Dear design office,

We are a contract packing company. We build the equipment that we run at our clients' sites, and our own fitters look after it. At the end of most lines, people still stack cartons by hand. We want a collaborative palletizing cell with its own infeed conveyor, and would build 40 a year.

The arm must carry 20 kg at its flange, gripper included, with a reach of 1700 mm. Cartons weigh up to 15 kg and measure 200 to 260 mm wide, 320 to 440 mm long and 150 to 250 mm high. They arrive lengthwise at 725 mm above the floor, give or take 10, and within 20 mm of their line. The cell fills 1016 x 1219 mm pallets, one on each side, to 1400 mm including the pallet. We need five cartons a minute with nobody near. It may slow down when someone walks up, but there is no room for a fence, so ISO/TS 15066 applies, and EN 619 for the conveyor.

Without pallets, the cell should stand within 2.7 x 2.3 m and weigh under 500 kg. We move cells between sites, so with the conveyor taken off it must pass a door 1.8 m wide. Sites give us 230 V single phase, 2.5 kW at most, and air at 6 bar. The halls are dry but full of carton dust. Our other grippers have the ISO 9409-1-50-4-M6 bolt pattern.

A stopped cell stops a client's line. Our fitters must be able to repair everything on site with hand tools, the arm's drives included, from parts that we can stock. Changing carton size should take minutes.

This is a middle-priced machine: cost matters, but we will pay for less standing time.

Regards,
Head of Equipment

---

**What the arm has to hold**

The worst moment comes with the arm stretched level. The load gives 20 × 9.81 × 1.718 = 337 N·m at the shoulder. I put the links beyond the shoulder at 45 kg, centred 0.9 m out, which adds 397 N·m. So the shoulder must hold about 734 N·m, and the floor must bear the same tipping moment.

A four-axis palletizer would do if every carton were picked level. I want cartons to settle against a stop without a drive, so they will lie on a slope, and the gripper must tilt to match. That decides for six axes. A finished arm would save much work, but its joints usually go back to their maker. I build the arm from bought reducers, frameless motors, brakes and encoders, in joint modules that a fitter can exchange.

The links are 845 and 752 mm long, and the flange lies 121 mm beyond the wrist centre. That makes 1718 mm to the tool face. With the gripper pointing down, the useful radius is 1597 mm.

**Six joints, four sizes**

Strain-wave reducers have little play, a large bore and their own crossed-roller bearing. Planetary gears cost less, but need a separate output bearing and leave less room for cables.

Base and shoulder share one size: 8.2 N·m × 160 × 0.65 = 853 N·m, which the reducer limits to 819. Against 734 that leaves a tenth. The shoulder brake holds 10 × 160 = 1600 N·m. The elbow gives 440 N·m, of which the load takes 20 × 9.81 × 0.873 = 171. The three wrist axes each have the same small motor, which gives 90 N·m at the joint. A 15 kg carton, 250 mm high and held out sideways, asks 15 × 9.81 × 0.388 = 57 N·m of the bend axis, and the gripper some 6 more. The roll axis has a larger reducer than the other two, because its bearing carries the tilt of forearm and load.

Working without a fence means feeling contact. Each reducer drives its link through a spoked torque sensor with two separate gauge bridges, and two read heads watch the encoders. Leads and air hose run through a tube in each hollow shaft. The hose has rotary fittings at the base, roll, bend and flange joints; the leads twist between fixed clips and grommets.

At 40 arms a year the six links are sand-cast in A356 and heat-treated to T6. Die-casting tools would never pay, and milling hollow links from solid would turn most of the metal into chips. Casting gives curved limbs with 4 mm walls, but every joint seat must be milled afterwards. Motor housings, shafts and sensors are turned aluminium. The seven caps are printed in nylon.

**Keeping it on its feet**

The base rails' pads lie only 298 mm from the middle. About that line, the stretched arm tips with 734 − 65 × 9.81 × 0.298 = 544 N·m. A 200 kg cabinet resists with 585 N·m, which leaves almost nothing for braking. A wider cabinet would push the pallets out of reach. I weld a beam across the rear instead, with pads 722 mm either side. The tipping line moves out to 449 mm, and the balance becomes 448 against 881 N·m. The two outer pads are anchored as well.

The frame is welded S235 box tube. Four 80 mm posts carry a 20 mm plate, whose seat is milled after welding so that the arm stands true. At the drive's peak of 1147 N·m, the worst of the eight M10 foot bolts sees 1147 × 0.148 / 0.0878 = 1.9 kN. Sheet panels carry none of the arm's load. They are laser-cut, some of them also folded, and their 5.5 mm holes for M4 screws take up the weld's scatter.

**From belt to gripper**

The arm could pick from the moving belt, but that needs tracking and a camera. Instead a bar stops each carton, the belt stands, and a pusher shoves the carton on to rollers that slope at 4° and then 10°. It comes to rest against an end stop, always in the same corner. The belt crosses behind the cabinet, which leaves both long sides free for pallets.

Pushing a 15 kg carton takes 15 × 9.81 × 0.7 = 103 N, and about 30 N more for drag along the stop. A 32 mm cylinder at 3.4 bar gives 273 N, some 245 after its seals. I set the pressure no higher because a hand may bear 280 N in a knock.

The belt runs on a stainless bed, which is screwed on two aluminium rails. At 68 rpm, the 84 mm drum moves it at 0.3 m/s. The gearmotor hangs on the drum's journal, held by one rubber-bushed arm, so nothing has to be aligned.

Two hand settings cover the carton range. The near guide slides on slotted arms for widths of 180 to 298 mm. The stop cheek slides 150 mm on two rods for lengths up to 490 mm.

The gripper has eight 52 mm cups over an area of 280 × 176 mm, so all of them land on the smallest carton. Taking 44 mm as their effective diameter, they hold 8 × 1521 mm² × 0.06 N/mm² = 730 N, against a weight of 147 N.

**Building and repairing it**

The order is: weld and coat the frame, fit the electrics, rear panels and decks, then conveyor, pick table and console. The arm is built aside, lowered through the sealed deck opening and plugged into its controller. The side panels close last. The far louvred one unscrews from outside and opens the electrics. Caps on shoulder, elbow, forearm and wrist come off with M3 screws and expose the boards and plugs of five joints; the base joint's board is reached from below, through the cabinet. Air enters the cabinet through filters behind the louvres, drawn by a fan in the end panel.

**Check against the brief**

- 20 kg at 1700 mm: the geometry gives 1718. The shoulder holds on paper with a tenth to spare; the links must be weighed to confirm it.
- Carton sizes: the settings cover them. The pusher stops 16 mm past the belt's edge, so no carton of this range, at up to 260 mm wide, has its middle on the 10° rollers yet. There only 15 × 9.81 × sin 4° = 10 N drives it, so whether it runs off by itself is to be tested. If it doesn't, the stroke must grow by 35 mm, which brings the narrowest carton to the 10° rollers.
- Arrival within 20 mm: met. A 260 mm carton 20 mm off reaches 150 mm from the belt's middle, and the far guide's mouth opens to 179. A 15 kg carton that strikes the very tip of a guide's mouth would bend it, so each mouth still needs a stay.
- Height of 725 mm, give or take 10: met from 724 up, where the belt lies. Cartons at 715 must climb 9 mm, which needs a ramp at the infeed.
- Pallets: met for reach. The farthest low carton needs 1.52 m from shoulder to wrist centre, and 1.597 is there. The upper arm bows out to 392 mm from the base axis and a pallet starts at about 350, so the arm must swing above a full stack. Those paths are to be tested.
- Five a minute: missed as drawn. Without a safety scanner the arm keeps to 250 mm/s. Then 1.4 m each way takes 11 s before any lifting, and the rate is missed. So each cell must bring its own safety scanners, which watch every side from which someone can walk up; their number, places and distances are to be worked out, and they add to the cost. With them, and with the arm's power held down as below, the rate is to be tested. The base motor also has less than its rated torque above 2200 / 160 × 6 = 82°/s.
- ISO/TS 15066: contact forces are to be measured.
- EN 619: the guides and the stop's liner clear the belt by 4 mm; the finished conveyor is still to be assessed.
- Footprint: met, at 2.41 × 2.08 m of 2.7 × 2.3, with the belt's take-up fully out.
- Mass: 430 kg is an estimate, to be weighed.
- Door: met. The frame is 1.63 m across, for a door of 1.8, and being welded it will never be narrower.
- Power: not shown yet. With the arm at its full 2.0, belt 0.18 and 24 V supply 0.24 would make 2.42 kW before losses, and the 0.08 left is 3%, less than supplies and motors lose. So the controller holds all that the arm draws from its 48 V bus under 33 A, or 1.6 kW. I take an efficiency of 0.9 for both supplies and 0.55 for the belt's inverter and motor: 1.6 / 0.9 + 0.24 / 0.9 + 0.18 / 0.55 = 2.37 kW. That is only 5% under 2.5 kW, on assumed efficiencies. The limit may slow the arm; the total is to be measured, and the limit lowered if it is over.
- Air at 6 bar: met; the ejector and the regulators are chosen for it.
- Carton dust: seals and filters are provided. The fan could still draw dust in past the filters: the notches round the pick table's spacers reach 4 mm past the rails below, the pallet sensors stand 2 mm behind their windows, and a plain grommet would leave 5 mm round the pusher valve's lead. So cut foam fills the notches and frames the windows, clear of the sensors' eyes, and the grommet closes on the lead. The cabinet floor still leaves slits, 1 mm wide at the shelf and at the console's front, and 2 mm beside the rails under the console. A bead of sealant must close them. How clean the cabinet stays is to be tested.
- Gripper pattern: met, with four M6 on a 50 mm circle, a 31.5 mm recess and a 6 mm pin.
- Repair with hand tools: missed for the belt, whose finger splice takes a heated press; it needs a pinned joint. Drive modules unscrew, but their motors are glued in, so they must be stocked whole.
- Repair and changeover times: to be tested. The far pallet must be moved before the electrics can be opened; whether the buyer can live with that is still to be asked.
- Cost: not costed.

The model still lacks the safety scanners, the infeed ramp, the guides' stays, the pinned belt and the sealant round the cabinet floor.

design.py (build123d, millimetres) builds the pieces and their assembly, and ends with product, the parts list, where each made piece names the folder of its shop programs. Its other words: bodies: what moves as one, the first standing still; joins: how the copies of a body hold; joints: a tree, each at 0 in the pose drawn; holds_by: the pair that keeps a setting, or hand, or load; stops: copies that meet at the end of a range; couples: gears, screws, belts and cables; cables: drawn only; order: each copy with the way it comes from, and how far; show: about six seconds of the product at work; stands: false if it is held, hung or bolted down; mounted: what a wall, door or bench holds; yearly: how many are made in a year; spec: the ratings, loads, sizes and flows of such a product; drives: what moves each axis; tools: tool points with their payload; unit: two parts of one bought reducer or screw; tolerances: datums, sizes and fits that matter, by piece. Part 1 of 6:

FILE: design.py
"""Collaborative palletizing cell: a six-axis arm of 20 kg and 1700 mm on a cabinet, with belt infeed, pusher and pick table."""

import functools
import math
from collections import defaultdict
from types import SimpleNamespace

from build123d import *


# ---------------------------------------------------------------- standard fasteners (ISO 261, 273, 4017, 4032, 4762, 7380)
PITCH = {3: 0.5, 4: 0.7, 5: 0.8, 6: 1, 8: 1.25, 10: 1.5}
CLEAR = {3: 3.4, 4: 4.5, 5: 5.5, 6: 6.6, 8: 9, 10: 11}
COUNTERBORE = {3: 6.2, 4: 7.5, 5: 9.5, 6: 11, 8: 14, 10: 18}
ROTOR_COUNTERBORE = {3: 6.4, 4: 8}  # deep ones, in which a head stands free wherever its shank lies
HEXAGON = {5: (8, 5), 6: (10, 5.2), 8: (13, 6.8)}  # across flats, height of the nut
CAP_HEAD = {3: (5.5, 2.5), 4: (7, 3), 5: (8.5, 4), 6: (10, 5), 8: (13, 6), 10: (16, 8)}  # across, key
BUTTON_HEAD = {4: (7.6, 2.2, 2.5), 5: (9.5, 2.75, 3), 6: (10.5, 3.3, 4), 8: (14, 4.4, 5)}  # across, high, key
STUD_LENGTH, STUD_FLANGE, STUD_HOLE, SOCKET_HOLE = 16, 6.5, 7.5, 14  # studs M5, welded where the sheet shows and clinched where it doesn't; a nut is reached through the socket hole
LUG_T, LUG_REACH, LUG_H, EARTH_FLANGE = 0.8, 15, 4, 13  # an earth stud's wide flange is masked from the powder
CLINCH_HOLE = 6.4  # of a self-clinching nut M5
LEAD_IN = 0.5
EDGE_BREAK = 0.3  # of the cut edges of sheet and plate, which are drawn square
SLIP = 0.04  # play of a pilot or a bonded seat, off the shaft
FLAT_PLAY = 0.3  # across a rotor shaft's flats, on which the brake's hub slides; the round between them centres it
STEADY_RELIEF = 0.2  # a side, ahead of a steady bearing's seat
LINK_PLAY = 0.1  # of a torque sensor in the link that it carries
PRESS = {20: 0.01, 25: 0.01, 27: 0.02, 40: 0.02, 42: 0.02}  # interference of a bearing's ring, by the seat's diameter
RING_PRESS = 0.03  # of a code ring, which can be pulled off again
GRIP_BAND = [0, 0.02]  # under and over the size of a seat whose grip alone holds a code ring or a drum
JOURNAL_BAND = {25: "js6", 40: "h6"}  # with its interference a rotor's journal is then k6 to m5

# ---------------------------------------------------------------- arm: axes
MOUNT_Z = 926
SHOULDER_HEIGHT = 344
UPPER_ARM = 845
ARM_OFFSET = 10
FOREARM = 752
FLANGE_REACH = 121
POSE = SimpleNamespace(base=-21.5, shoulder=-57, elbow=44, roll=-116, bend=-14, flange=0)

# ---------------------------------------------------------------- arm: joint modules, z = 0 at the reducer's seat and the output up
# A board's sockets are given by radius and angle. The large board lies on a collar of the motor housing, which takes its heat; the small one stands on posts.
# Every plug passes the way that its lead takes: the motor's (10 x 11 or 18 x 13) the lead hole, and those of the wrist's bus (10 x 5 and 14 x 5) the tube.
BIG_REAR = dict(rear="Large", stator=115, winding=6.5, gap_d=87, rotor_bore=72, slots=24, housing_wall=6, pilot_wall=3, seat_t=10, rotor_screw=20, end_m=4,
                shaft=40, shaft_bore=35, flats=38, bearing=52, tube=32, tube_wall=3, steady=(30, 42, 7), brake_t=18, brake_m=4, brake_screw=25, pin=(6, 12),
                board=127, board_hole=36, collar=8, post_pcd=119, post_count=6, notch_angle=60, notch=16, lead_hole=24, lead_hole_r=43, lead_d=6, bus_d=8, lane=7,
                sockets=dict(motor=(28, 0), brake=(38, 88), gauge=(31, 240), through=(50, 180), near=(50, 240), wrist=(50, 288)))
WRIST_REAR = dict(rear="Small", motor="Small", brake_name="Small", stator=85, stack=13, winding=5.5, gap_d=63, rotor_bore=51, slots=18, housing_wall=3, seat_t=8, rotor_screw=12,
                  bore=29, input_d=35, end_d=42, end_pcd=35.5, end_m=3, shaft=25, shaft_bore=21, flats=24, bearing=37, tube=22, tube_wall=3, steady=(20, 27, 4),
                  brake=64, brake_t=13, brake_pcd=56, brake_m=3, brake_screw=20, pin=(3, 8), window=8, floor_t=8, mouth_t=15,
                  board=88, board_hole=21, collar=0, post_pcd=74, post_count=3, notch_angle=310, notch=11, lead_hole=15, lead_hole_r=32.5, lead_d=4, bus_d=5.5, lane=3.7,
                  sockets=dict(motor=(36, 0), brake=(28, 286), gauge=(20, 240), through=(37, 196), near=(37, 247), tool=(33, 118)))
LARGE = SimpleNamespace(  # base and shoulder: strain wave 45, motor 115 x 50
    name="Large", motor="Large", brake_name="Large", ratio=160, od=195, flange_t=16, pcd=180, count=18, m=6, body=160, depth=44, out_z=32, end_z=-52, bore=52, input_d=62,
    out_d=134, out_pcd=96, out_m=8, end_d=70, end_pcd=61, stack=50, brake=92, brake_pcd=82, short_screw=25, long_screw=40,
    sensor_d=160, sensor_t=20, grip=10, spoke_r=61, spoke=5, window=10, corner=2, sensor_screw=20, link_pcd=145, link_count=12, link_start=15, link_m=8, link_screw=25,
    floor_t=12, floor_hole=122, spot_d=14, mouth_t=22, **BIG_REAR)
MEDIUM = SimpleNamespace(  # elbow: strain wave 40, motor 115 x 25
    name="Medium", motor="Medium", brake_name="Medium", ratio=160, od=175, flange_t=14, pcd=158, count=12, m=6, body=140, depth=40, out_z=30, end_z=-48, bore=46, input_d=55,
    out_d=118, out_pcd=78, out_m=6, end_d=64, end_pcd=55, stack=25, brake=86, brake_pcd=76, short_screw=20, long_screw=35,
    sensor_d=132, sensor_t=18, grip=8, spoke_r=50, spoke=4, window=9, corner=1.5, sensor_screw=16, link_pcd=120, link_count=12, link_start=15, link_m=6, link_screw=20,
    floor_t=10, floor_hole=100, spot_d=11, mouth_t=20, **BIG_REAR)
ROLL = SimpleNamespace(  # the forearm's roll: the wrist's motor on strain wave 32, whose output bearing takes the tilt of forearm and load
    name="Roll", ratio=100, od=142, flange_t=10, pcd=130, count=12, m=5, body=112, pilot_wall=3, depth=36.5, out_z=22, end_z=-42.5,
    out_d=96, out_pcd=56, out_m=5, short_screw=16, long_screw=30,
    sensor_d=106, sensor_t=18, grip=9, spoke_r=37.5, spoke=4, corner=1.75, sensor_screw=16, link_pcd=94, link_count=6, link_start=0, link_m=6, link_screw=20,
    floor_hole=72, spot_d=13, **WRIST_REAR)
SMALL = SimpleNamespace(  # bend and flange: strain wave 25, motor 85 x 13
    name="Small", ratio=100, od=115, flange_t=9, pcd=102, count=12, m=4, body=90, pilot_wall=2, depth=27.5, out_z=21, end_z=-33.5,
    out_d=76, out_pcd=50, out_m=4, short_screw=16, long_screw=25,
    sensor_d=94, sensor_t=14, grip=7, spoke_r=33.5, spoke=2.5, corner=1.5, sensor_screw=12, link_pcd=85, link_count=8, link_start=22.5, link_m=5, link_screw=16,
    floor_hole=62, spot_d=13, **WRIST_REAR)
BEARING_W = 7
SPRING_ROOM = 2  # behind the rotor's bearing, whose outer ring floats
AIR_GAP = 0.6
ENCODER_ROOM = 12  # from the brake's back to the drive board
ENCODER_T, ENCODER_W, HEAD_W = 8, 12, 10
HEAD_ANGLES = (90, 270)  # one read head for the drive's processor, one for its monitor
BOARD_T, FOIL_T = 1.6, 0.3
PEG_D, PEG_IN, PEG_SIDE = 3, 3.2, {4: 8, 6: 10.9}  # locating pegs of a Mega-Fit socket, by its number of contacts
OUT_COUNT = 12
END_COUNT = 6
END_THREAD = 4  # how far the rotor's screws go into the wave generator
PILOT_DEPTH = 3
SPOT_DEPTH = 2
SPOKES, RELIEF, WELL, ROOT_R = 12, 1.5, 4, 1.2  # of a torque sensor
GAUGED_SPOKES, TAB_T, GAUGE_LEAD, GAUGE_TURNS = 4, 0.2, 2, 2  # the gauges' lead lies in a flat coil, which takes up the joint's turn
GROMMET_LIP, GROMMET_OUT = 1, 2  # of the grommet in a board's middle
CLIP_W, CLIP_T, CLIP_TAIL = 9, 0.8, 5.5  # of a P-clip; the tail is from its screw to the lead
SEAM, SEAL_SQUEEZE = 2, 0.4
BUSH_WALL, BUSH_L, BUSH_FLANGE = 0.7, 6, 1.2
BRAKE_ANGLE, POST_ANGLE, PIN_ANGLE = 90, 30, 90
LANES = {"through": (66, 1), "air": (246, 1), "gauge": (336, 1.45)}  # angle, and share of the lane's radius
for size in (LARGE, MEDIUM, ROLL, SMALL):
    size.pilot = size.body + 2 * size.pilot_wall  # its bore leaves half a screw's diameter beside the link's threads
    size.recess = size.input_d + 8
    size.stack_z = size.end_z - 4 - size.stack
    size.wall_z = size.stack_z - size.winding - 1.5
    size.bearing_z = size.wall_z - BEARING_W
    size.back_z = size.bearing_z - SPRING_ROOM
    size.brake_z = size.back_z - size.brake_t
    size.board_z = size.brake_z - ENCODER_ROOM
    size.steady_z = size.stack_z + 2
    size.top_z = size.out_z + size.sensor_t
    size.hub_z = size.top_z - WELL
    size.boss_d, size.well_d = (2 * size.spoke_r + side * (size.window + 1) for side in (-1, 1))
    size.gauge_d = math.floor(size.well_d - 2 * ROOT_R)
    size.tube_top, size.tube_end = size.out_z + size.grip - 1.5, size.brake_z - 1 - ENCODER_T
    size.tube_bore = size.tube - 2 * size.tube_wall
    size.tube_seat, size.rotor_ring_bore, size.output_ring_bore = size.tube - 1, size.flats - 0.5, size.steady[0] - 1.5
    size.lead_r = (size.stator + size.gap_d) / 4
    size.seam_z = SEAM - size.seat_t
    size.lanes = {name: (share * size.lane * math.cos(math.radians(angle)), share * size.lane * math.sin(math.radians(angle))) for name, (angle, share) in LANES.items()}
    size.plugs = {name: (r * math.cos(math.radians(angle)), r * math.sin(math.radians(angle))) for name, (r, angle) in size.sockets.items()}

# ---------------------------------------------------------------- arm: links
WALL, LIMB_WALL = 5, 4
# A knuckle is a ball with one barrel down (-z) and one to the side (+y); a slanted plane, "cut" from its centre, opens it for the cap.
SHOULDER = SimpleNamespace(ball=136, cut=18, down_r=106, down=147, side_r=111, side=150, flare=9, floor_r=150, dome=50, rim=14, down_size=LARGE, side_size=LARGE, carried=True, swing=0)
ELBOW = SimpleNamespace(ball=112, cut=31, down_r=80, down=121, side_r=97, side=135, flare=7, floor_r=99, dome=47, rim=14, down_size=ROLL, side_size=MEDIUM, carried=True, swing=0)
WRIST = SimpleNamespace(ball=90, cut=50, down_r=64, down=67, side_r=68, side=140, flare=7, floor_r=83, dome=33, rim=18, down_size=SMALL, side_size=SMALL, carried=False, swing=-55)
for knuckle in (SHOULDER, ELBOW, WRIST):
    knuckle.rim_r = round(math.sqrt(knuckle.ball ** 2 - knuckle.cut ** 2))
    knuckle.screw_r = knuckle.rim_r - 12
    knuckle.slant = Rot(0, 0, knuckle.swing) * Rot(45, 0, 0)
    knuckle.face = Plane(knuckle.slant * Pos(0, 0, knuckle.cut))
CAP_WALL = 3
CAP_SEAT = 4  # plastic under a cap screw's head
CAP_SCREW = 10
CAP_BOSS_R, CAP_BOSS_T = 7, 14
CAP_RIM_T = 8  # of the unbroken rim on which a cap's gasket lies
GASKET_T, GASKET_GROOVE, GASKET_INSET, GROOVE_INSET = 2, 1.45, (1.5, 4.5), (1.3, 4.7)  # foam, squeezed by a good quarter

BASE_HEIGHT = SHOULDER_HEIGHT - SHOULDER.down - SEAM
BASE_FLARE = [(143, 26), (135, 62), (119, 105), (109, 148), (SHOULDER.down_r, BASE_HEIGHT)]  # radius, height
FOOT_SIDE, FOOT_R, FOOT_T, FOOT_BORE = 290, 75, 28, 236
FOOT_BOLTS = [(sx * a, sy * b) for a, b in ((126, 78), (78, 126)) for sx in (1, -1) for sy in (1, -1)]
FOOT_DOWELS = [(0, -132), (0, 132)]
SCALLOP_R = 13
PORT_W, PORT_H, PORT_FACE = 92, 84, 143  # connector box on the base
PORT_COVER_W, PORT_COVER_H, PORT_COVER_Z = 80, 50, 55
PORT_SCREWS = [(x, z) for x in (-32, 32) for z in (-17, 17)]
PORT_HOLE, PORT_SEAT = 24, 32  # a gasket lies in the seat, under the cover
BROW_W, BROW_H, BROW_IN, BROW_LEAN = 72, 56, 12, 22  # arched pad over the connector box
DRAFT = 2

UPPER_ROWS = [(20, 160, 236, 186), (85, 162, 251, 198), (150, 180, 316, 190), (215, 202, 342, 165), (280, 221, 357, 148), (345, 237, 371, 139), (410, 248, 383, 135),
              (475, 253, 392, 133), (540, 250, 392, 132), (605, 237, 380, 133), (670, 212, 349, 138), (735, 176, 283, 152), (800, 152, 218, 158)]  # z, y from, y to, width
GATE_FLAT = 392.5  # y of a small flat on the crest of the bow, where the gate is dressed off
LOW_HUB = [(111, SHOULDER.side + SEAM), (110, 186), (104, 222), (93, 252)]  # radius, y
TOP_HUB = [(97, ARM_OFFSET + ELBOW.side + SEAM), (96, 178), (87, 210), (77, 242)]
LOW_HUB_BORE, TOP_HUB_BORE = 82, 67
HUB_BLEND_R, HUB_RUN_ON = 20, (13, 30)  # the limb blends into each hub, whose outline runs on so far in and out until the cap's seat is cut
HUB_CAP_RIM, HUB_CAP_DOME, HUB_SEAT_PLAY = 9, 17, 2

SLEEVE_LENGTH = 100
FOREARM_TOP = FOREARM - ELBOW.down - SEAM - SLEEVE_LENGTH
FOREARM_ROWS = [(41, 146, 194, 92), (102, 136, 194, 89), (163, 118, 187, 82), (224, 93, 169, 81), (285, 59, 145, 88), (346, 19, 120, 102),
                (407, -24, 97, 121), (468, -61, 82, 141), (FOREARM_TOP, -76, 76, 152)]
SLEEVE_SPIGOT, SLEEVE_BORE, SLEEVE_PCD, SLEEVE_COUNT, SLEEVE_GRIP, SLEEVE_SCREW = 126, 120, 138, 8, 50, 60
FOREARM_MOUTH_T = 18
TONGUE_Y, TONGUE_R, TONGUE_W, TONGUE_END, TONGUE_T = 199, 65, 84, 140, 9
TONGUE_POCKET_R, TONGUE_SLOT_W, TONGUE_SLOT_END = 52, 44, 122
TONGUE_SCREWS = [(-31, 106), (31, 106), (0, -58)]
HATCH_Y, HATCH_Z, HATCH_LEAN = -64, 472, 20  # in the forearm's back: it looks up at the roll's board, plugs and hose swivel
HATCH_R, HATCH_BORE, HATCH_SCREW_R, HATCH_DEPTH, HATCH_DOME = 50, 76, 42.5, 28, 12
TOOL_PCD, TOOL_RECESS, TOOL_PIN, TOOL_HOLE = 50, 31.5, 6, 20  # ISO 9409-1-50-4-M6
TOOL_FLOOR = FLANGE_REACH - WRIST.down - SMALL.seat_t - SMALL.top_z
TOOL_SOCKET_Z, TOOL_SOCKET_D, TOOL_SOCKET_L, TOOL_SOCKET_OUT, TOOL_LEAD_HOLE = 39, 8, 8, 9, 4.5  # M8 socket in the flange's rim, IEC 61076-2-104
HOSE_D, SWIVEL_D, SWIVEL_L = 6, 9, 20  # the air hose has a rotary fitting at each joint that makes two turns

# ---------------------------------------------------------------- gripper, z = 0 at the tool face and the cups down
ADAPTER_D, ADAPTER_FLARE, ADAPTER_L, ADAPTER_T, ADAPTER_BORE, ADAPTER_PCD = 122, 134, 22, 12, 100, 116
STEM_D, STEM_BORE, STEM_L, STEM_FLANGE_T, STEM_PCD = 56, 24, 80, 6, 42
STEM_PORT_Z, STEM_PORT_D = -46, 18
STEM_GROMMET_AT, STEM_GROMMET_L = 20, 6  # it sits in the port, so far from the stem's axis
UNIT_SEAT = 12  # under the screw heads of sensors and valves
GRIP_L, GRIP_W, GRIP_T = 290, 170, 10
GRIP_Z = -ADAPTER_L - STEM_L
CUPS = [(x, y) for x in (-114, -38, 38, 114) for y in (-62, 62)]
CUP_D, CUP_H, CUP_TAIL = 52, 30, 18
EJECTOR_AT, EJECTOR_SIZE = (-76, 8), (62, 44, 58)
VACUUM_SWITCH_AT, VACUUM_SWITCH_SIZE = (-130, 8), (22, 52, 40)

# ---------------------------------------------------------------- frame and cabinet
SHEET, BEND_R = 2, 2
PAD_L, PAD_W, PAD_T, PAD_SLOT = 120, 70, 20, 24
RAIL_W, RAIL_H, TUBE_WALL, TUBE_R = 100, 50, 3, 5
BASE_Z = PAD_T + RAIL_H
HALF_W = 290
REAR_X, STEP_X, SEAM_X, CONSOLE_X, FRONT_X = -705, -160, -137, 655, 745
LOW_Z, PANEL_Z, DECK_Z = 575, 923, 940
POST, POST_WALL = 40, 4
PANEL_M, PANEL_HOLE = 4, 5.5  # the holes take up the scatter of the welded frame
POST_Y = HALF_W - SHEET - POST / 2
INNER_W = 2 * POST_Y - POST
RAIL_Y = (INNER_W + RAIL_W) / 2
BEAM_X, BEAM_REACH, ANCHOR_Y, ANCHOR_D, ANCHOR_ACCESS = -688, 810, 722, 14, 30
RAIL_L = CONSOLE_X - BEAM_X - RAIL_W / 2
NOSE_L, NOSE_CHAMFER = 103, 42
PAD_X = (-520, -10, 500)
PEDESTAL, PEDESTAL_WALL, PEDESTAL_X, PEDESTAL_Y = 80, 4, 105, 165
ARM_PLATE_L, ARM_PLATE_T, ARM_PLATE_HOLE = 300, 20, 150
ARM_SEAT_W, ARM_SEAT_DEPTH = 310, 1.5  # milled flat on the welded frame
ARM_PLATE_CLAMPS = [(x, y) for x in (-40, 40) for y in (-200, 200)]
DECK_EARTH_AT, DECK_EARTH_HOLE = (0, 205), 44  # the rear deck's earth stud is reached through the plate
ARM_PLATE_Z = MOUNT_Z + ARM_SEAT_DEPTH - ARM_PLATE_T
LOW_POST_X, STEP_POST_X, FRONT_POST_X = REAR_X + SHEET + POST / 2, STEP_X + SHEET + POST / 2, CONSOLE_X - POST / 2
LOW_RAIL_Z, TOP_RAIL_Z = LOW_Z - SHEET - POST / 2, DECK_Z - SHEET - POST / 2
PANEL_SCREW_X, PANEL_SCREW_Z = (-690, -426, -147), (120, 335)
END_SCREW_Z, STEP_SCREW_Z, CONSOLE_STUD_Z = (150, 480), (640, 860), (220, 520, 830)
SERVICE_SCREW_X, SERVICE_SCREW_Z = (-130, FRONT_POST_X), (100, 480, 880)  # of the far louvre panel
HANGER_X, HANGER_W, HANGER_T, HANGER_FOOT, HANGER_H, HANGER_STUD = (-40, 570), 30, 3, 28, 35, 22  # take the near panel's studs, where a driver reaches across the cabinet
CORNER_X = 625  # the near louvre panel ends here, at a strip on the front post
PANEL_EARTH, CONSOLE_EARTH_Z, FRAME_EARTH_Z, BACKPLATE_EARTH = (580, 600), 600, 884, (-110, -15)
SIDE_EARTH, END_EARTH, STEP_EARTH, LOW_DECK_EARTH, FRONT_DECK_EARTH, BACK_EARTH = (-250, 480), (210, 495), (60, 760), (-210, 200), (400, 60), (190, 130)
DECK_SEAM_X, DECK_SEAM, DECK_SCREW_X = 120, 1, (-120, 60, 200, 600)
DECK_PLAY = 1  # a side, of the decks' flanges over the welded and coated frame
FOOT_GAP, FOOT_SEAL_LIPS, FOOT_SEAL_REACH = 2, (3, 5), 2.9  # the seal on the decks' edge hugs the arm's foot
DECK_STRIP = (8, 14)  # shuts the deck's front edge against the console's back
LOW_DECK_SCREW_X = (-580, -220)
LOUVRE_X, LOUVRE_L, LOUVRE_PITCH = -54, 570, 78
LOUVRE_TOPS = (488, *(432 - k * LOUVRE_PITCH for k in range(4)))  # the top blade is shorter
LOUVRE_BOTTOM, LOUVRE_WEB, LOUVRE_SLIT, LOUVRE_ANGLE = 132, 12, 3, 25
FILTER_BOX, FILTER_SIZE, FILTER_FLANGE, FILTER_RIM = (600, 390, 32), (540, 330, 12), 1.5, 22  # behind each louvre: keeps fingers and dust from the electrics
SENSOR_X, SENSOR_WINDOW, SENSOR_SIZE = -461, (40, 22), (56, 18, 28)
EYE_D, EYE_Z, EYE_OUT, EYE_RISE = 10, 10, 2, 25  # a pallet sensor looks up over the fork openings, at the deck boards of a pallet that stands up to 60 off the base rail
HOOD_TOP_W, HOOD_FOOT_W, HOOD_H, HOOD_START, HOOD_NOSE, HOOD_NOTCH_R = 120, 240, 106, 138, 105, 122
HOOD_END, HOOD_FOOT_END, HOOD_SLIDE = 580, 630, 15  # it slides so far toward the console, and then comes off sideways, clear of the foot's bolts
HOOD_FLANGE, HOOD_SCREW_X = 26, (220, 560)  # on its far side

# ---------------------------------------------------------------- console; on the desk x runs across, y up the slope and z out
CONSOLE_SEAM_Z, KNEE_Z, DESK_LEAN, DESK_L, DESK_DEPTH, CONSOLE_RETURN = 855, 952, 29, 308, 80, 40
DESK = Plane((FRONT_X, 0, KNEE_Z), x_dir=(0, 1, 0), z_dir=(math.cos(math.radians(DESK_LEAN)), 0, math.sin(math.radians(DESK_LEAN))))
SCREEN_AT, SCREEN_SIZE, SCREEN_BEZEL, SCREEN_GLASS, SCREEN_BODY = (0, 169), (282, 202), 8, (228, 156), (246, 166, 42)
SCREEN_SCREWS = [(SCREEN_AT[0] + x, SCREEN_AT[1] + y) for x in (-133, 133) for y in (-70, 70)]
CONTROL_HOLE, CONTROL_ROW = 22.5, 35  # IEC 60947-5-1
CONTROLS = {"Selector": (-112, CONTROL_ROW), "Start button": (-66, CONTROL_ROW), "Stop button": (-20, CONTROL_ROW), "Reset button": (26, CONTROL_ROW),
            "Emergency stop": (120, CONTROL_ROW), "Main switch": (-210, 104), "Key switch": (-201, 168)}
LENS_AT, LENS_W, LENS_T, LENS_ON_DESK, LENS_ON_CHEEK, LENS_SLOT = (283, 252, 221), 21, 2, 62, 68, 10
LAMP_X, LAMP_SIZE = 256, (40, 86, 14)
RIB_W, RIB_T, RIB_FROM, RIB_TO, RIB_SCREWS = 24, 5, 60, 300, (80, 280)
BACK_FROM = 34

# ---------------------------------------------------------------- inside the cabinet
SHELF_X, SHELF_L, SHELF_W, SHELF_T = -410, 490, 572, 4
FLOOR_LAP, FLOOR_GAP = 10, 2  # the floor lies on the base rails, and stands off the posts
CONTROLLER_X, CONTROLLER_SIZE = -460, (290, 525, 390)
ARM_PLUG_Z, ARM_PLUG_SIZE, ARM_SOCKET_T = 430, (43, 60, 56), 12  # on the controller's face, within reach behind the rear side panel
CONTROLLER_SCREWS = [(x, y) for x in (-157, 157) for y in (-200, 200)]
BACKPLATE = Plane((PEDESTAL_X + PEDESTAL / 2, 0, 520), x_dir=(0, 1, 0), z_dir=(1, 0, 0))
BACKPLATE_SIZE, BACKPLATE_T = (420, 688), 4
ROOF_L, ROOF_FALL = 150, 5  # its top is bent forward over the units, as a drip roof
BACKPLATE_SCREWS = [(x, y) for x in (-PEDESTAL_Y, PEDESTAL_Y) for y in (-320, 320)]
DIN_ROWS, DIN_L, DIN_SCREW_X, DIN_H = (240, 90, -60), 380, 110, 7.5  # IEC 60715 rail 35 x 7.5
DEVICES = {"Breaker": (36, 85, 70), "Supply": (60, 124, 115), "Contactor": (45, 78, 86), "Logic controller": (130, 100, 75), "Safety relay": (45, 100, 112),
           "Network switch": (30, 110, 80), "Inverter": (72, 128, 130), "Terminal block": (150, 56, 46)}  # wide, high, deep
DEVICE_AT = [("Breaker", -160, 0), ("Supply", -60, 0), ("Contactor", 20, 0), ("Contactor", 70, 0), ("Logic controller", -30, 1), ("Safety relay", 70, 1),
             ("Network switch", 150, 1), ("Terminal block", -20, 2), ("Inverter", 152, 2)]
FAN_AT, FAN_SIDE, FAN_T, FAN_PITCH = (78, 300), 120, 38, 105  # on the end panel: draws air in through both filters, past the backplate and round the controller
GRILLE_SLOT, GRILLE_PITCH, GRILLE_COUNT = 5, 8, 13
AIR_UNIT_AT, AIR_UNIT_SIZE = (-150, 330), (160, 40, 50)  # outside, on the end panel, where it is read, drained and locked off
AIR_SHUT_OFF_X, AIR_FILTER_X, AIR_BRANCH_X, AIR_DUMP_X, AIR_COIL = -60, -15, 25, 58, (30, 40, 44)
EARTH_BAR_SIZE, EARTH_BAR_PITCH = (16, 60, 14), 4.5  # on the far rear pedestal post
WIRE_WAY_AT, WIRE_WAY_SIZE = (0, -140), (220, 40)
REAR_PORT_Z, GLAND_M, GROMMET_D, GROMMET_LEAD = 495, 20, 20, 4
REAR_PORTS = [(y, REAR_PORT_Z) for y in (-150, -90, -30, 30)]  # glands: the arm's air, the dump valve's lead, mains, gearmotor
REAR_SOCKETS = [(y, REAR_PORT_Z) for y in (90, 150)]  # M12, IEC 61076-2-101: the cell's safety scanners, and the line upstream

# ---------------------------------------------------------------- conveyor
BELT_X, CONVEYOR_W, BELT_W, BELT_T = -1075, 400, 340, 2
DRUM_Z, DRUM_D, DRUM_WALL, DRUM_L, HEAD_Y, TAIL_Y = 680, 84, 4, 346, -872, 1080
CROWN, CROWN_L = 0.4, 110  # the drums taper toward their ends, which keeps the belt in the middle
SIDE_W, SIDE_H, SIDE_GAP = 25, 78, 20  # the rails run on beside the drums to where the belt is 5 from them, and so guard the nips (EN 619)
SIDE_FACE_WALL, SIDE_TOP_WALL, SIDE_WALL = 9, 6, 3
SIDE_L = TAIL_Y - HEAD_Y - 2 * SIDE_GAP
BELT_MID_Y = (HEAD_Y + TAIL_Y) / 2
BED_T = 3
BED_Z = DRUM_Z + SIDE_H / 2 + BED_T
BED_GAP, BED_EAR = 26, 30  # from a drum's axis to the bed's end; its ears cover the hubs so far beyond it
BED_SCREW_Y = (-760, -300, 420, 900)
BED_SLOT = 7.5  # under each screw's head: takes up the scatter between the bed and its rails
SCREW_ROW = 17  # above and below the rail's middle
DRUM_BEARING, DRUM_FLOAT = (20, 47, 14), 0.3  # self-aligning, so that tracking the belt strains nothing; each outer ring slides, and has so much room behind it
END_PLATE_T, END_PLATE_R, END_PLATE_L, END_PLATE_SCREW = 18, 44, 108, 88
TAKE_UP = (-5, 11)  # how far each drum can be set, in to slacken the belt and out to stretch it
TAKE_UP_AT, TAKE_UP_SIZE, TAKE_UP_SCREW = 122, (16, 50, 16), 40
HUB_T, HUB_SEAT, HUB_PRESS, HUB_NECK = 20, 77, 0.06, 25
KEY_W, KEY_L, KEY_DEPTH, KEY_AT = 6, 50, 3.5, 56  # DIN 6885 A 6 x 6
GEARBOX_W, GEARBOX_PCD, WORM_OFFSET, MOTOR_D = 84, 68, 40, 112
GEARBOX_Z, GEARBOX_SEAT, SLEEVE_OUT = 10, 10, 1  # the gearmotor hangs on the drum's journal, so far off the drive plate
TORQUE_ARM_L, TORQUE_ARM_W, TORQUE_ARM_T, TORQUE_BUSH = 94, 26, 6, (16, 14)
DRIVE_JOURNAL = END_PLATE_T + GEARBOX_W
STAND_Y, PROFILE, LEG_BOTTOM, LEG_TOP, CROSSBAR_Z = (-680, 850), 40, 76, 630, 205
SLOT_W, SLOT_LIP, SLOT_ROOM, SLOT_DEPTH, PROFILE_CORE = 8.2, 4, 18, 12, 6.8
LEG_PLATE_W, LEG_PLATE_T, LEG_PLATE_BOTTOM, LEG_PLATE_PITCH, LEG_SCREW_Z = 70, 4, 580, 40, (593, 617)
LEG_ARC_Z, LEG_ARC_R, LEG_ARC_SPAN = 612, 17, 70  # two curved slots in each leg plate
FOOT_D, FOOT_STEM = 68, 100
GUIDE_T, GUIDE_Z, GUIDE_H, NEAR_GUIDE_START, FAR_GUIDE_START = 3, 728, 34, 310, 220
INLET_Y, INLET_Z, INLET_HOLDER, INLET_HOLE = 930, GUIDE_Z + GUIDE_H / 2, (24, 4), 12  # a sensor on the far rail looks through the far guide, and meters the cases in
FLARE_Y, FLARE_L, FLARE_ANGLE = 830, 250, 15  # both guides open like a funnel to beyond the belt's edges
LANE, LANE_RANGE = 290, (190, 308)  # between the guides: the case's width and 10. The far guide is set flush with the blade, the near one to the case
GUIDE_Y, GUIDE_ARM_W, GUIDE_ARM_T, GUIDE_ARM_Z, GUIDE_BRACKET_L, GUIDE_SCREW_OUT = (420, 760), 30, 3, GUIDE_Z + 1, 40, 24  # the arms lie 5 over the belt
LINK_Y, LINK_W, LINK_T, LINK_END, LINK_SCREW_X, LINK_SCREW_Y, LINK_HOLE = 150, 120, 4, -715, -735, 40, 8  # ties the conveyor to the pick table

# ---------------------------------------------------------------- pusher
# It pushes toward no fixed edge, so a hand gets only a knock, of which it bears 280 N and 0.49 J (ISO/TS 15066); at 300 mm/s this one has 0.12 J. Back it gives 90 N.
PUSH_BAR, RETURN_BAR = 3.4, 1.5
PUSHER_Y, PUSHER_W, PUSHER_FRONT, PUSHER_L, PUSHER_Z, PUSHER_SEAM, PUSHER_TOP = 35, 200, -1238, 341, 726, 765, 808
CYLINDER_X = PUSHER_FRONT
BRACKET_T, BRACKET_W, BRACKET_L, BRACKET_SCREW_Y = 5, 130, 250, 45
STROKE, CYLINDER_SIZE, CYLINDER_BORE, GUIDE_ROD_D, GUIDE_ROD_Y = 300, (338, 112, 48), 32, 16, 39  # the blade ends 16 beyond the belt's edge
GUIDE_ROD_TAIL, GUIDE_ROD_HOLE = 59, 20  # drawn back, the rods stand out behind the body, so that each stays in both its bushings over the whole stroke
PUSHER_END_PLAY = 0.5  # a side, under the lid
CYLINDER_SCREWS = [(x, y) for x in (-110, -270) for y in (-51, 51)]
LID_POSTS = (-40, -280)
YOKE_GAP, YOKE_T, BLADE_T, BLADE_FROM, BLADE_TO, BLADE_H = 25, 14, 10, -20, 195, 55  # yoke and blade keep 25 from cylinder, hood, stop arm and far guide (ISO 13854)
BLADE_X = CYLINDER_X + YOKE_GAP + YOKE_T + BLADE_T
BLADE_STRIP_T, BLADE_STRIP_SCREWS = 8, (-5, 180)

# ---------------------------------------------------------------- pick table
TABLE_X, TABLE_L, TABLE_FROM, TABLE_TO, TABLE_T = -590, 330, -295, 312, 12
SPACER_D, SPACER_H, SPACER_X = 38, 27, (-684, -470)
TABLE_Z = LOW_Z + SPACER_H + TABLE_T
# The roller grate lies between its support and the far cheek. The stop cheek slides outward on the tie rods, for cases of up to 490; a shorter case lies against its liner.
CHEEK_T, NEAR_CHEEK_Y, LINER_T, GRATE_W = 12, -76, 8, 336
SUPPORT_Y = NEAR_CHEEK_Y + CHEEK_T + LINER_T
FAR_CHEEK_Y = SUPPORT_Y + CHEEK_T + GRATE_W
TABLE_END_X = -404
CHEEK_LOWER = [(TABLE_END_X, TABLE_Z), (-520, TABLE_Z), (-530, 628), (-660, 642), (-770, 655), (-840, 690)]
CHEEK_SLOPE = [(-714, 749), (TABLE_END_X, 686)]
STOP_BAR = [(-840, 741), (-1183, 741), (-1183, 778), (-786, 778)]
FAR_CHEEK_TOP = [(-840, 749), *CHEEK_SLOPE]
SUPPORT_TOP = [(-840, 712), (-757, 707), (TABLE_END_X, 645)]  # under the rollers' tops
LINER_LOWER = [(TABLE_END_X, 656), (-690, 689), (-735, 700), (-840, 702), (-840, GUIDE_Z), (-1183, GUIDE_Z)]  # 4 over the belt (EN 619)
CHEEK_PLAY = 1  # of the stop cheek to table and end stop
LINER_SCREWS = [(x, 751) for x in (-1130, -970, -810)] + [(-680 + 128 * k, 726 - 26 * k) for k in range(3)]
KNOBS, LINER_SLOT = [(-758, 711), (-672, 699)], 6  # slots let the liner be set to the belt
CHEEK_SCREW_X, END_STOP_Z, END_STOP_T = (-500, -440), (622, 638), 8
TIE_RODS, TIE_ROD_D = [(-709, 674), (-555, 652)], 20
ROD_BRACKET = [(-748, TABLE_Z), (-748, 710), (-698, 704), (-660, 648), (-600, 648), (-578, 676), (-526, 676), (-526, TABLE_Z)]
ROD_BRACKET_Y, ROD_BRACKET_SCREW_X = -288, (-735, -630, -540)
KNOB_D = 36
COLLAR_D, COLLAR_L, COLLAR_FLANGE, COLLAR_PITCH, COLLAR_SLIT, COLLAR_LUG = 32, 50, 8, 48, 1.5, (18, 16, 28)
CHEEK_TRAVEL = NEAR_CHEEK_Y - COLLAR_L - ROD_BRACKET_Y - CHEEK_T
ROD_CAP_D, ROD_CAP_T = 36, 6
BAR = 20
TRACK_W, TRACK_H, TRACK_WALL, ROLLER_D, ROLLER_PITCH, TRACK_COUNT, TRACK_PITCH = 18, 14, 1.2, 12, 23, 7, 46
CASE_SENSOR_X = -1155
VALVE_AT, VALVE_SIZE, TABLE_SENSOR_AT = (-600, PUSHER_Y), (44, 96, 40), (-495, 45)  # under the grate; the sensor looks up between two tracks
VALVE_WAY = (VALVE_AT[0], 125)  # its lead comes up here
LEAD_TRACK = SimpleNamespace(name="Lead-in track", rollers=5, slope=4, bars=(2, 4))  # bars: after which rollers
MAIN_TRACK = SimpleNamespace(name="Roller track", rollers=15, slope=10, bars=(1, 5, 14))
LEAD_TRACK.place = Pos(BELT_X + CONVEYOR_W / 2 + 3, SUPPORT_Y + CHEEK_T, BED_Z) * Rot(0, LEAD_TRACK.slope, 0)
MAIN_TRACK.place = LEAD_TRACK.place * Pos(LEAD_TRACK.rollers * ROLLER_PITCH + 3, 0, 0) * Rot(0, MAIN_TRACK.slope - LEAD_TRACK.slope, 0)
TRACK_Y = [BAR + k * TRACK_PITCH for k in range(TRACK_COUNT)]
BAR_PLACES = [track.place * Pos(k * ROLLER_PITCH, 0, -TRACK_H - BAR / 2) for track in (LEAD_TRACK, MAIN_TRACK) for k in track.bars]


# ================================================================ features
UP = (Align.CENTER, Align.CENTER, Align.MIN)
DOWN = (Align.CENTER, Align.CENTER, Align.MAX)
SIDES = (1, -1)


def ring_of(pcd, count, start=0):
    """Points on a bolt circle."""
    return [(pcd / 2 * math.cos(a), pcd / 2 * math.sin(a)) for a in (math.radians(start + k * 360 / count) for k in range(count))]


def polar(radius, angle):
    return ring_of(2 * radius, 1, angle)[0]


def outline(points, plane=Plane.XY, radius=0):
    """A polygon on a plane, its corners rounded."""
    with BuildSketch(plane) as sketch:
        with BuildLine():
            Polyline(*dict.fromkeys(points), close=True)
        make_face()
        if radius:
            fillet(sketch.vertices(), radius)
    return sketch.sketch


def flowing(before, curve, after):
    """A half section on XZ: straight lines through before, a smooth line through curve, and straight lines through after."""
    with BuildSketch(Plane.XZ) as sketch:
        with BuildLine():
            Spline(*curve)
            Polyline(curve[-1], *after, *before, curve[0])
        make_face()
    return sketch.sketch


def spun(section):
    """The solid of a half section, or of its corners (radius, z), about z."""
    with BuildPart() as part:
        revolve(outline(section, Plane.XZ) if isinstance(section, list) else section, Axis.Z)
    return part.part


def drill(plane, points, d, depth):
    """Holes from a plane into the piece that is being built."""
    with Locations(*[plane.location * Pos(*point) for point in points]):
        Cylinder(d / 2, depth, align=DOWN, mode=Mode.SUBTRACT)


def tap_depth(m, engaged):
    return math.ceil(engaged + 4 * PITCH[m])


def top(z):
    return Plane.XY.offset(z)


def under(z):
    """Looks down; its y is the piece's -y."""
    return Plane((0, 0, z), x_dir=(1, 0, 0), z_dir=(0, 0, -1))


def plate(length, width, thickness, radius=0):
    """A rectangular blank on z = 0, added to the piece that is being built."""
    with BuildSketch() as sketch:
        RectangleRounded(length, width, radius) if radius else Rectangle(length, width)
    extrude(sketch.sketch, amount=thickness)


def hexagon(across_flats, height):
    """A hexagon on z = 0, added to the piece that is being built."""
    with BuildSketch() as sketch:
        RegularPolygon(across_flats / 2, 6, major_radius=False)
    extrude(sketch.sketch, amount=height)


def ring(outer, inner, z0, z1):
    return [(inner / 2, z0), (outer / 2, z0), (outer / 2, z1), (inner / 2, z1)]


def folded(path, thickness, radius, plane):
    """The section of a sheet whose middle follows path, bent with that inside radius."""
    points = [Vector(*p) for p in path]
    ways = [(b - a).normalized() for a, b in zip(points, points[1:])]
    sides, bends = {1: [], -1: []}, []
    for point, a, b in zip(points, [ways[0], *ways], [*ways, ways[-1]]):
        mitre = Vector(-a.Y - b.Y, a.X + b.X) / (1 + a.dot(b)) * (thickness / 2)
        for side in SIDES:
            sides[side].append(point + mitre * side)
            if abs(turn := a.cross(b).Z) > 1e-6:
                bends.append((point + mitre * side, radius if turn * side > 0 else radius + thickness))
    with BuildSketch(plane) as sketch:
        with BuildLine():
            Polyline(*sides[1], *sides[-1][::-1], close=True)
        make_face()
        for corner, r in bends:
            fillet(sketch.vertices().sort_by_distance(corner)[0], r)
    return sketch.sketch


def oval(z, y0, y1, width):
    """A limb's section at height z."""
    turns = [k * math.pi / 6 for k in range(12)]
    points = [Vector(width / 2 * math.sin(t), (y0 + y1) / 2 + (y1 - y0) / 2 * math.cos(t), z) for t in turns]
    return Wire(Edge.make_spline(points, periodic=True, parameters=list(range(13))))


def limb(rows, wall=0):
    """A smooth body through rows; with wall, the room inside it."""
    sections = []
    for k, (z, y0, y1, width) in enumerate(rows):
        a, b = rows[max(k - 1, 0)], rows[min(k + 1, len(rows) - 1)]
        low, high = (wall * math.hypot(1, (b[i] - a[i]) / (b[0] - a[0])) for i in (1, 2))
        sections.append(oval(z, y0 + low, y1 - high, width - 2 * wall))
    return Solid.make_loft(sections)


ALONG_Y = Rot(-90, 0, 0)  # turns z on to +y


# ================================================================ standard parts
@functools.cache
def make_cap_screw(m, length):
    head, key = CAP_HEAD[m]
    with BuildPart() as screw:
        Cylinder(head / 2, m, align=UP)
        Cylinder(m / 2, length, align=DOWN)
        with BuildSketch(top(m)):
            RegularPolygon(key / 2, 6, major_radius=False)
        extrude(amount=-0.55 * m, mode=Mode.SUBTRACT)
    return screw.part


@functools.cache
def make_button_screw(m, length):
    head, high, key = BUTTON_HEAD[m]
    with BuildPart() as screw:
        revolve(outline([(0, -length), (m / 2, -length), (m / 2, 0), (head / 2, 0), (head / 2, 0.2 * high), (0.4 * head, 0.65 * high), (0.25 * head, high), (0, high)], Plane.XZ), Axis.Z)
        with BuildSketch(top(high)):
            RegularPolygon(key / 2, 6, major_radius=False)
        extrude(amount=-0.6 * high, mode=Mode.SUBTRACT)
    return screw.part


def make_jack_bolt():
    with BuildPart() as bolt:
        hexagon(HEXAGON[6][0], 4)
        Cylinder(3, TAKE_UP_SCREW, align=DOWN)
    return bolt.part


def make_nut(m):
    with BuildPart() as nut:
        hexagon(*HEXAGON[m])
        Hole(m / 2)
    return nut.part


def make_flange_nut():
    """M5 with a serrated flange, DIN 6923."""
    with BuildPart() as nut:
        hexagon(*HEXAGON[5])
        Cylinder(5.9, 1, align=UP)
        Hole(2.5)
    return nut.part


def make_clinch_stud():
    """Self-clinching stud M5; z = 0 is flush with the sheet's far face."""
    return spun([(0, 0), (2.5, 0), (2.5, STUD_LENGTH - 0.6), (1.9, STUD_LENGTH), (0, STUD_LENGTH)])


def make_clinch_nut():
    """Self-clinching nut M5; its shank goes down into the sheet."""
    return spun([(2.5, -0.9), (CLINCH_HOLE / 2, -0.9), (CLINCH_HOLE / 2, 0), (4.35, 0), (4.35, 2), (2.5, 2)])


def make_weld_stud(flange):
    """M5, ISO 13918."""
    with BuildPart() as stud:
        Cylinder(2.5, STUD_LENGTH, align=UP)
        Cylinder(flange / 2, LUG_T, align=UP)
    return stud.part


def make_earth_lug():
    with BuildPart() as lug:
        Cylinder(5, LUG_T, align=UP)
        Box(5, LUG_REACH, LUG_T, align=(Align.CENTER, Align.MIN, Align.MIN))
        with Locations((0, LUG_REACH)):
            Box(5, 10, LUG_H, align=UP)
        drill(top(LUG_T), [(0, 0)], 5.3, LUG_T)
    return lug.part


@functools.cache
def make_standoff(length):
    with BuildPart() as post:
        hexagon(5.5, length)
        Cylinder(1.5, 6, align=DOWN)
        drill(top(length), [(0, 0)], 3, 8)
    return post.part


def make_dowel(d, length):
    with BuildPart() as pin:
        Cylinder(d / 2, length, align=UP)
        chamfer(pin.edges().filter_by(GeomType.CIRCLE), d / 12)
    return pin.part


def ball_row(bore, outer, width, play):
    """The line between the rings of a bearing that has one of them on a sliding seat; the balls are drawn as a ridge on the inner ring."""
    land, crest = (bore + 0.32 * (outer - bore)) / 2 + play, (bore + 0.6 * (outer - bore)) / 2 + play
    return [(land, width), (land, 0.7 * width + play / 2), (crest, 0.7 * width + play / 2), (crest, 0.3 * width - play / 2), (land, 0.3 * width - play / 2), (land, 0)]


def make_race_inner(bore, outer, width):
    return spun([(bore / 2, 0), (bore / 2, width), *ball_row(bore, outer, width, 0)])


def make_race_outer(bore, outer, width):
    return spun([(outer / 2, 0), (outer / 2, width), *ball_row(bore, outer, width, 0.25)])


# ================================================================ joint module: bought units
def make_reducer_housing(s):
    with BuildPart() as case:
        with Locations((0, 0, -s.depth)):
            Cylinder(s.body / 2 - SLIP / 2, s.depth + s.out_z - 1, align=UP)
        chamfer(case.edges().filter_by(GeomType.CIRCLE), 0.8)
        Cylinder(s.od / 2, s.flange_t, align=UP)
        drill(top(s.flange_t), ring_of(s.pcd, s.count), CLEAR[s.m], s.flange_t)
        drill(top(s.out_z), [(0, 0)], s.out_d + 0.9, s.out_z - 2)  # the output turns in here, on its crossed rollers
        Hole(s.input_d / 2 + 0.45)
    return case.part


def output_screws(s):
    """They lie between the torque sensor's spokes, so that each spoke stands on the hub's full height."""
    return ring_of(s.out_pcd, OUT_COUNT, 180 / SPOKES)


def output_pin(s):
    """The dowel that clocks the torque sensor, between two screws."""
    return ring_of(s.out_pcd, 1, PIN_ANGLE)


def make_reducer_output(s):
    with BuildPart() as disc:
        revolve(outline(ring(s.out_d, s.input_d + 0.9, 2.3, s.out_z), Plane.XZ), Axis.Z)
        drill(top(s.out_z), [(0, 0)], s.recess, PILOT_DEPTH)
        drill(top(s.out_z), output_screws(s), s.out_m, 1.5 * s.out_m)
        drill(top(s.out_z), output_pin(s), s.pin[0], s.pin[1] / 2 + 1)
    return disc.part


def make_wave_generator(s):
    with BuildPart() as shaft:
        with Locations((0, 0, s.end_z)):
            Cylinder(s.input_d / 2, s.out_z - PILOT_DEPTH - 1 - s.end_z, align=UP)
            Cylinder(s.end_d / 2, -s.depth - 0.4 - s.end_z, align=UP)
        drill(under(s.end_z), ring_of(s.end_pcd, END_COUNT), s.end_m, END_THREAD + 1)
        Hole(s.bore / 2)
    return shaft.part


def make_stator(s):
    with BuildPart() as stack:
        revolve(outline(ring(s.stator - SLIP, s.gap_d, s.stack_z, s.stack_z + s.stack), Plane.XZ), Axis.Z)
        with Locations((0, 0, s.stack_z)):
            with PolarLocations(s.gap_d / 2, s.slots):
                Box(2.4, 1.2, s.stack, align=UP, mode=Mode.SUBTRACT)  # slot mouths
    return stack.part


def make_windings(s):
    with BuildPart() as coils:
        for z in (s.stack_z - s.winding, s.stack_z + s.stack):
            revolve(outline(ring(s.stator - 6, s.gap_d + 2.6, z, z + s.winding), Plane.XZ), Axis.Z)
        with Locations((0, 0, s.stack_z - s.winding), (0, 0, s.stack_z + s.stack + s.winding)):
            with PolarLocations(s.lead_r, s.slots, start_angle=180 / s.slots):
                Box(s.stator - s.gap_d, 1.2, s.winding, mode=Mode.SUBTRACT)  # between the coils
    return coils.part


def make_rotor(s):
    return spun(ring(s.gap_d - 2 * AIR_GAP, s.rotor_bore, s.stack_z - 2, s.stack_z + s.stack + 2))


def make_brake_body(s):
    """Coil, springs and pressure plates round the disc; z = 0 at the motor housing's back."""
    hub, disc, t = s.shaft / 2 + 3.5, s.brake_pcd / 2 - s.brake_m - 1, s.brake_t
    with BuildPart() as body:
        revolve(outline([(s.bearing / 2 - 2, 0), (s.brake / 2, 0), (s.brake / 2, -t), (hub, -t), (hub, -5.8), (disc, -5.8), (disc, -2.4), (s.bearing / 2 - 2, -2.4)], Plane.XZ), Axis.Z)
        drill(top(0), ring_of(s.brake_pcd, 3, BRAKE_ANGLE), CLEAR[s.brake_m], t)
    return body.part


def make_brake_disc(s):
    """Its hub slides on the shaft's two flats, so that the disc finds its place between the plates."""
    hub, disc, end = s.shaft / 2 + 3, s.brake_pcd / 2 - s.brake_m - 1.5, 1 - s.brake_t
    with BuildPart() as rotor:
        revolve(outline([(0, -1), (hub, -1), (hub, -2.6), (disc, -2.6), (disc, -5.6), (hub, -5.6), (hub, end), (0, end)], Plane.XZ), Axis.Z)
        with BuildSketch():
            Circle(s.shaft / 2)
            Rectangle(s.flats, s.shaft + 2, mode=Mode.INTERSECT)
        extrude(amount=end, mode=Mode.SUBTRACT)
    return rotor.part

def make_wave_spring(s):
    """Stands on the brake and presses on the bearing's outer ring; drawn as a plain ring of its fitted height."""
    return spun(ring(s.bearing - 0.4, s.bearing - 4, 0, SPRING_ROOM))


def make_rotor_ring(s):
    """Absolute code ring against the rotor shaft's last shoulder; z = 0 at the brake's back."""
    r, bore = s.shaft / 2, s.rotor_ring_bore / 2
    return spun([(bore, -1), (r + ENCODER_W, -1), (r + ENCODER_W, -1 - ENCODER_T), (r + 7, -1 - ENCODER_T), (r + 7, -4.5), (bore, -4.5)])


def make_output_ring(s):
    """Absolute code ring against the cable tube's last shoulder, flush inside the rotor's ring."""
    return spun(ring(s.shaft + 12, s.output_ring_bore, -1 - ENCODER_T, -5.5))


def head_span(s):
    return s.board_hole / 2 + 2, s.shaft / 2 + ENCODER_W


def make_read_head(s):
    """Reads both rings, and is soldered flat on the board; z = 0 at the board's inner face."""
    inner, outer = head_span(s)
    with BuildPart() as head:
        with Locations(((inner + outer) / 2, 0, 0)):
            Box(outer - inner, HEAD_W, ENCODER_ROOM - ENCODER_T - 1.6, align=UP)
    return head.part


def make_gauge_ring(s):
    """Foil over the torque sensor's spokes. Its tabs lie on the flat flanks of every third spoke, with a gauge near each end at half their height.
    Each bridge has two opposite spokes."""
    with BuildPart() as foil:
        revolve(outline(ring(s.gauge_d, s.boss_d + 1, s.hub_z, s.hub_z + 0.8), Plane.XZ), Axis.Z)
        with BuildSketch(top(s.hub_z)):
            with PolarLocations(s.spoke_r, GAUGED_SPOKES):
                with GridLocations(0, s.spoke + TAB_T, 1, 2):
                    Rectangle(s.window - 2 * s.corner - 0.6, TAB_T)
        extrude(amount=(s.out_z + RELIEF - s.hub_z) / 2 - 2)
    return foil.part


def make_thermal_foil():
    """Insulates the large board from its collar; z = 0 at the board's inner face."""
    with BuildPart() as foil:
        revolve(outline(ring(LARGE.board, LARGE.board - 2 * LARGE.collar - 1, 0, FOIL_T), Plane.XZ), Axis.Z)
        drill(top(FOIL_T), posts(LARGE), 3.2, FOIL_T)
    return foil.part


def make_seam_seal(s, outer):
    """Bonded to the link that houses the module; its lip is drawn as it stands free, and runs on the other link's rim."""
    r, bore, lip, back = outer / 2, s.od / 2 + 0.2, s.seam_z + SEAL_SQUEEZE, s.seam_z - 0.7
    return spun([(bore, -s.seat_t), (r, -s.seat_t), (r, lip), (r - 0.8, lip), (r - 2, back), (bore, back)])


def make_edge_bush(s):
    """Keeps the cables off the tube's edge; it is slit, and goes round them after they are threaded. Its flange stands on z = 0."""
    r, flange = (s.tube_bore - SLIP) / 2, s.tube_bore / 2 + 1.2
    return spun([(r - BUSH_WALL, -BUSH_L), (r, -BUSH_L), (r, 0), (flange, 0), (flange, BUSH_FLANGE), (r, BUSH_FLANGE), (r - BUSH_WALL, 0.4)])


def make_lead_grip(s):
    """A split grommet in the board's middle. It grips the bus lead and the gauges' lead, so that no twist or pull reaches their plugs; the hose slides in it.
    z = 0 at the board's inner face."""
    r, end = s.board_hole / 2, -BOARD_T - GROMMET_OUT
    with BuildPart() as grip:
        revolve(outline([(0, GROMMET_LIP), (r + GROMMET_LIP, GROMMET_LIP), (r + GROMMET_LIP, 0), (r, 0), (r, -BOARD_T), (r + GROMMET_LIP, -BOARD_T), (r + GROMMET_LIP, end), (0, end)], Plane.XZ), Axis.Z)
        for name, d in (("through", s.bus_d), ("gauge", GAUGE_LEAD), ("air", HOSE_D + 1)):
            drill(top(GROMMET_LIP), [s.lanes[name]], d, GROMMET_LIP - end)
    return grip.part


def clip_eye(d):
    """The y and z at which a lead runs through its clip."""
    return CLIP_TAIL + d / 2, CLIP_T + d / 2


def make_lead_clip(d):
    """A P-clip, which its screw draws shut on a lead that runs along x."""
    with BuildPart() as clip:
        with BuildSketch(Plane.YZ):
            with Locations((clip_eye(d)[0], 0)):
                Rectangle(clip_eye(d)[0] + CLIP_W / 2, 2 * CLIP_T, align=(Align.MAX, Align.MIN))
            with Locations(clip_eye(d)):
                Circle(d / 2 + CLIP_T)
                Circle(d / 2, mode=Mode.SUBTRACT)
        extrude(amount=CLIP_W / 2, both=True)
        drill(top(2 * CLIP_T), [(0, 0)], CLEAR[3], 2 * CLIP_T)
    return clip.part


# ================================================================ joint module: made pieces
def posts(s, side=1):
    """The board's screws; with side = -1, as seen from behind."""
    return ring_of(s.post_pcd, s.post_count, side * POST_ANGLE)


def motor_housing_profile(s):
    c, shell, step, seat = LEAD_IN, s.stator / 2 + s.housing_wall, -s.depth - 6, (s.bearing + SLIP / 2) / 2
    end = s.board_z + FOIL_T if s.collar else s.back_z
    collar = [(shell - s.collar, end), (shell - s.collar, s.back_z)] if s.collar else []
    return [(s.body / 2 + c, 0), (s.od / 2, 0), (s.od / 2, -s.seat_t), (s.pilot / 2 - SLIP, -s.seat_t), (s.pilot / 2 - SLIP, step + c), (s.pilot / 2 - SLIP - c, step),
            (shell, step), (shell, end + c), (shell - c, end), *collar, (seat, s.back_z), (seat, s.wall_z - c),
            (seat + c, s.wall_z), (s.stator / 2 - 2, s.wall_z), (s.stator / 2 - 2, s.stack_z), (s.stator / 2, s.stack_z), (s.stator / 2, -s.depth - 1 - c),
            (s.stator / 2 + c, -s.depth - 1), (s.body / 2, -s.depth - 1), (s.body / 2, -c)]


def make_motor_housing(s):
    holes = ring_of(s.pcd, s.count)
    back = s.wall_z - s.back_z
    with BuildPart() as housing:
        revolve(outline(motor_housing_profile(s), Plane.XZ), Axis.Z)
        drill(top(0), holes[::3], s.m, s.seat_t)  # every third screw holds the module together
        drill(top(0), [p for k, p in enumerate(holes) if k % 3], CLEAR[s.m], s.seat_t)
        drill(top(s.wall_z), ring_of(s.brake_pcd, 3, BRAKE_ANGLE), s.brake_m, back)
        drill(top(s.wall_z), [polar(s.lead_hole_r, s.notch_angle)], s.lead_hole, back)
        if s.collar:
            drill(under(s.board_z + FOIL_T), posts(s, -1), 3, tap_depth(3, 7))
        else:
            drill(top(s.wall_z), posts(s), 3, back)
    return housing.part


def rotor_shaft_profile(s):
    c, seat, ring_z, end = LEAD_IN, (s.rotor_bore - SLIP) / 2, s.brake_z - 1, s.brake_z - 4.5
    collar, journal, tail, bore = s.rotor_bore / 2 + 3, (s.shaft + PRESS[s.shaft]) / 2, (s.shaft - SLIP) / 2, s.shaft_bore / 2
    ring_seat, (_, steady, width) = (s.rotor_ring_bore + RING_PRESS) / 2, s.steady
    steady_seat, mouth = (steady - PRESS[steady]) / 2, (s.end_d + SLIP) / 2
    return [(mouth + c, s.end_z + PILOT_DEPTH), (collar, s.end_z + PILOT_DEPTH), (collar, s.end_z - 2), (seat, s.end_z - 2), (seat, s.stack_z - 2 + c),
            (seat - c, s.stack_z - 2), (s.shaft / 2 + 1.8, s.stack_z - 2), (s.shaft / 2 + 1.8, s.wall_z), (journal, s.wall_z), (journal, s.bearing_z),
            (tail, s.bearing_z - c), (tail, ring_z), (ring_seat, ring_z), (ring_seat, end + 0.3), (ring_seat - 0.3, end), (bore, end),
            (bore, s.steady_z - 1), (steady / 2 - 1.2, s.steady_z - 1), (steady / 2 - 1.2, s.steady_z), (steady_seat, s.steady_z), (steady_seat, s.steady_z + width),
            (steady / 2 + STEADY_RELIEF, s.steady_z + width + 1), (steady / 2 + STEADY_RELIEF, s.end_z), (mouth, s.end_z), (mouth, s.end_z + PILOT_DEPTH - c)]


def make_rotor_shaft(s):
    holes, head_z = ring_of(s.end_pcd, END_COUNT), s.end_z + END_THREAD - s.rotor_screw
    with BuildPart() as shaft:
        revolve(outline(rotor_shaft_profile(s), Plane.XZ), Axis.Z)
        drill(top(s.end_z), holes, CLEAR[s.end_m], s.end_z - head_z)
        drill(top(head_z), holes, ROTOR_COUNTERBORE[s.end_m], head_z - s.stack_z + 2)
        with Locations(*[(side * (s.flats - FLAT_PLAY + 4) / 2, 0, s.back_z) for side in SIDES]):
            Box(4, s.shaft, s.brake_t + 2, align=DOWN, mode=Mode.SUBTRACT)  # flats for the brake's hub
    return shaft.part


def torque_sensor_profile(s):
    """The hub is centred in the reducer's output, and the rim carries the next link."""
    c, z, r, spigot = LEAD_IN, s.out_z, (s.sensor_d - LINK_PLAY) / 2, (s.recess - SLIP / 2) / 2
    tube, bore, foot = (s.tube_seat + SLIP) / 2, s.tube_bore / 2, s.out_z + c - PILOT_DEPTH
    return [(spigot, z), (s.boss_d / 2, z), (s.boss_d / 2, z + RELIEF), (r, z + RELIEF), (r, s.top_z - c), (r - c, s.top_z), (s.well_d / 2, s.top_z), (s.well_d / 2, s.hub_z),
            (s.input_d / 2, s.hub_z), (s.input_d / 2, z + s.grip), (bore + c, z + s.grip), (bore, z + s.grip - c), (bore, s.tube_top),
            (tube, s.tube_top), (tube, foot + c), (tube + c, foot), (spigot - c, foot), (spigot, foot + c)]


def spoke_roots(s):
    """The inside corners of that profile at which the spokes end; they are rounded against fatigue."""
    return [(s.boss_d / 2, s.out_z + RELIEF), (s.well_d / 2, s.hub_z)]


def link_screws(s):
    return ring_of(s.link_pcd, s.link_count, s.link_start)


def sensor_windows(s):
    """They leave each spoke two flat, parallel flanks."""
    with BuildSketch(top(s.hub_z)) as windows:
        Circle(s.spoke_r + s.window / 2)
        Circle(s.spoke_r - s.window / 2, mode=Mode.SUBTRACT)
        with PolarLocations(s.spoke_r, SPOKES):
            Rectangle(2 * s.window, s.spoke, mode=Mode.SUBTRACT)
        fillet(windows.vertices(), s.corner)
    return windows.sketch
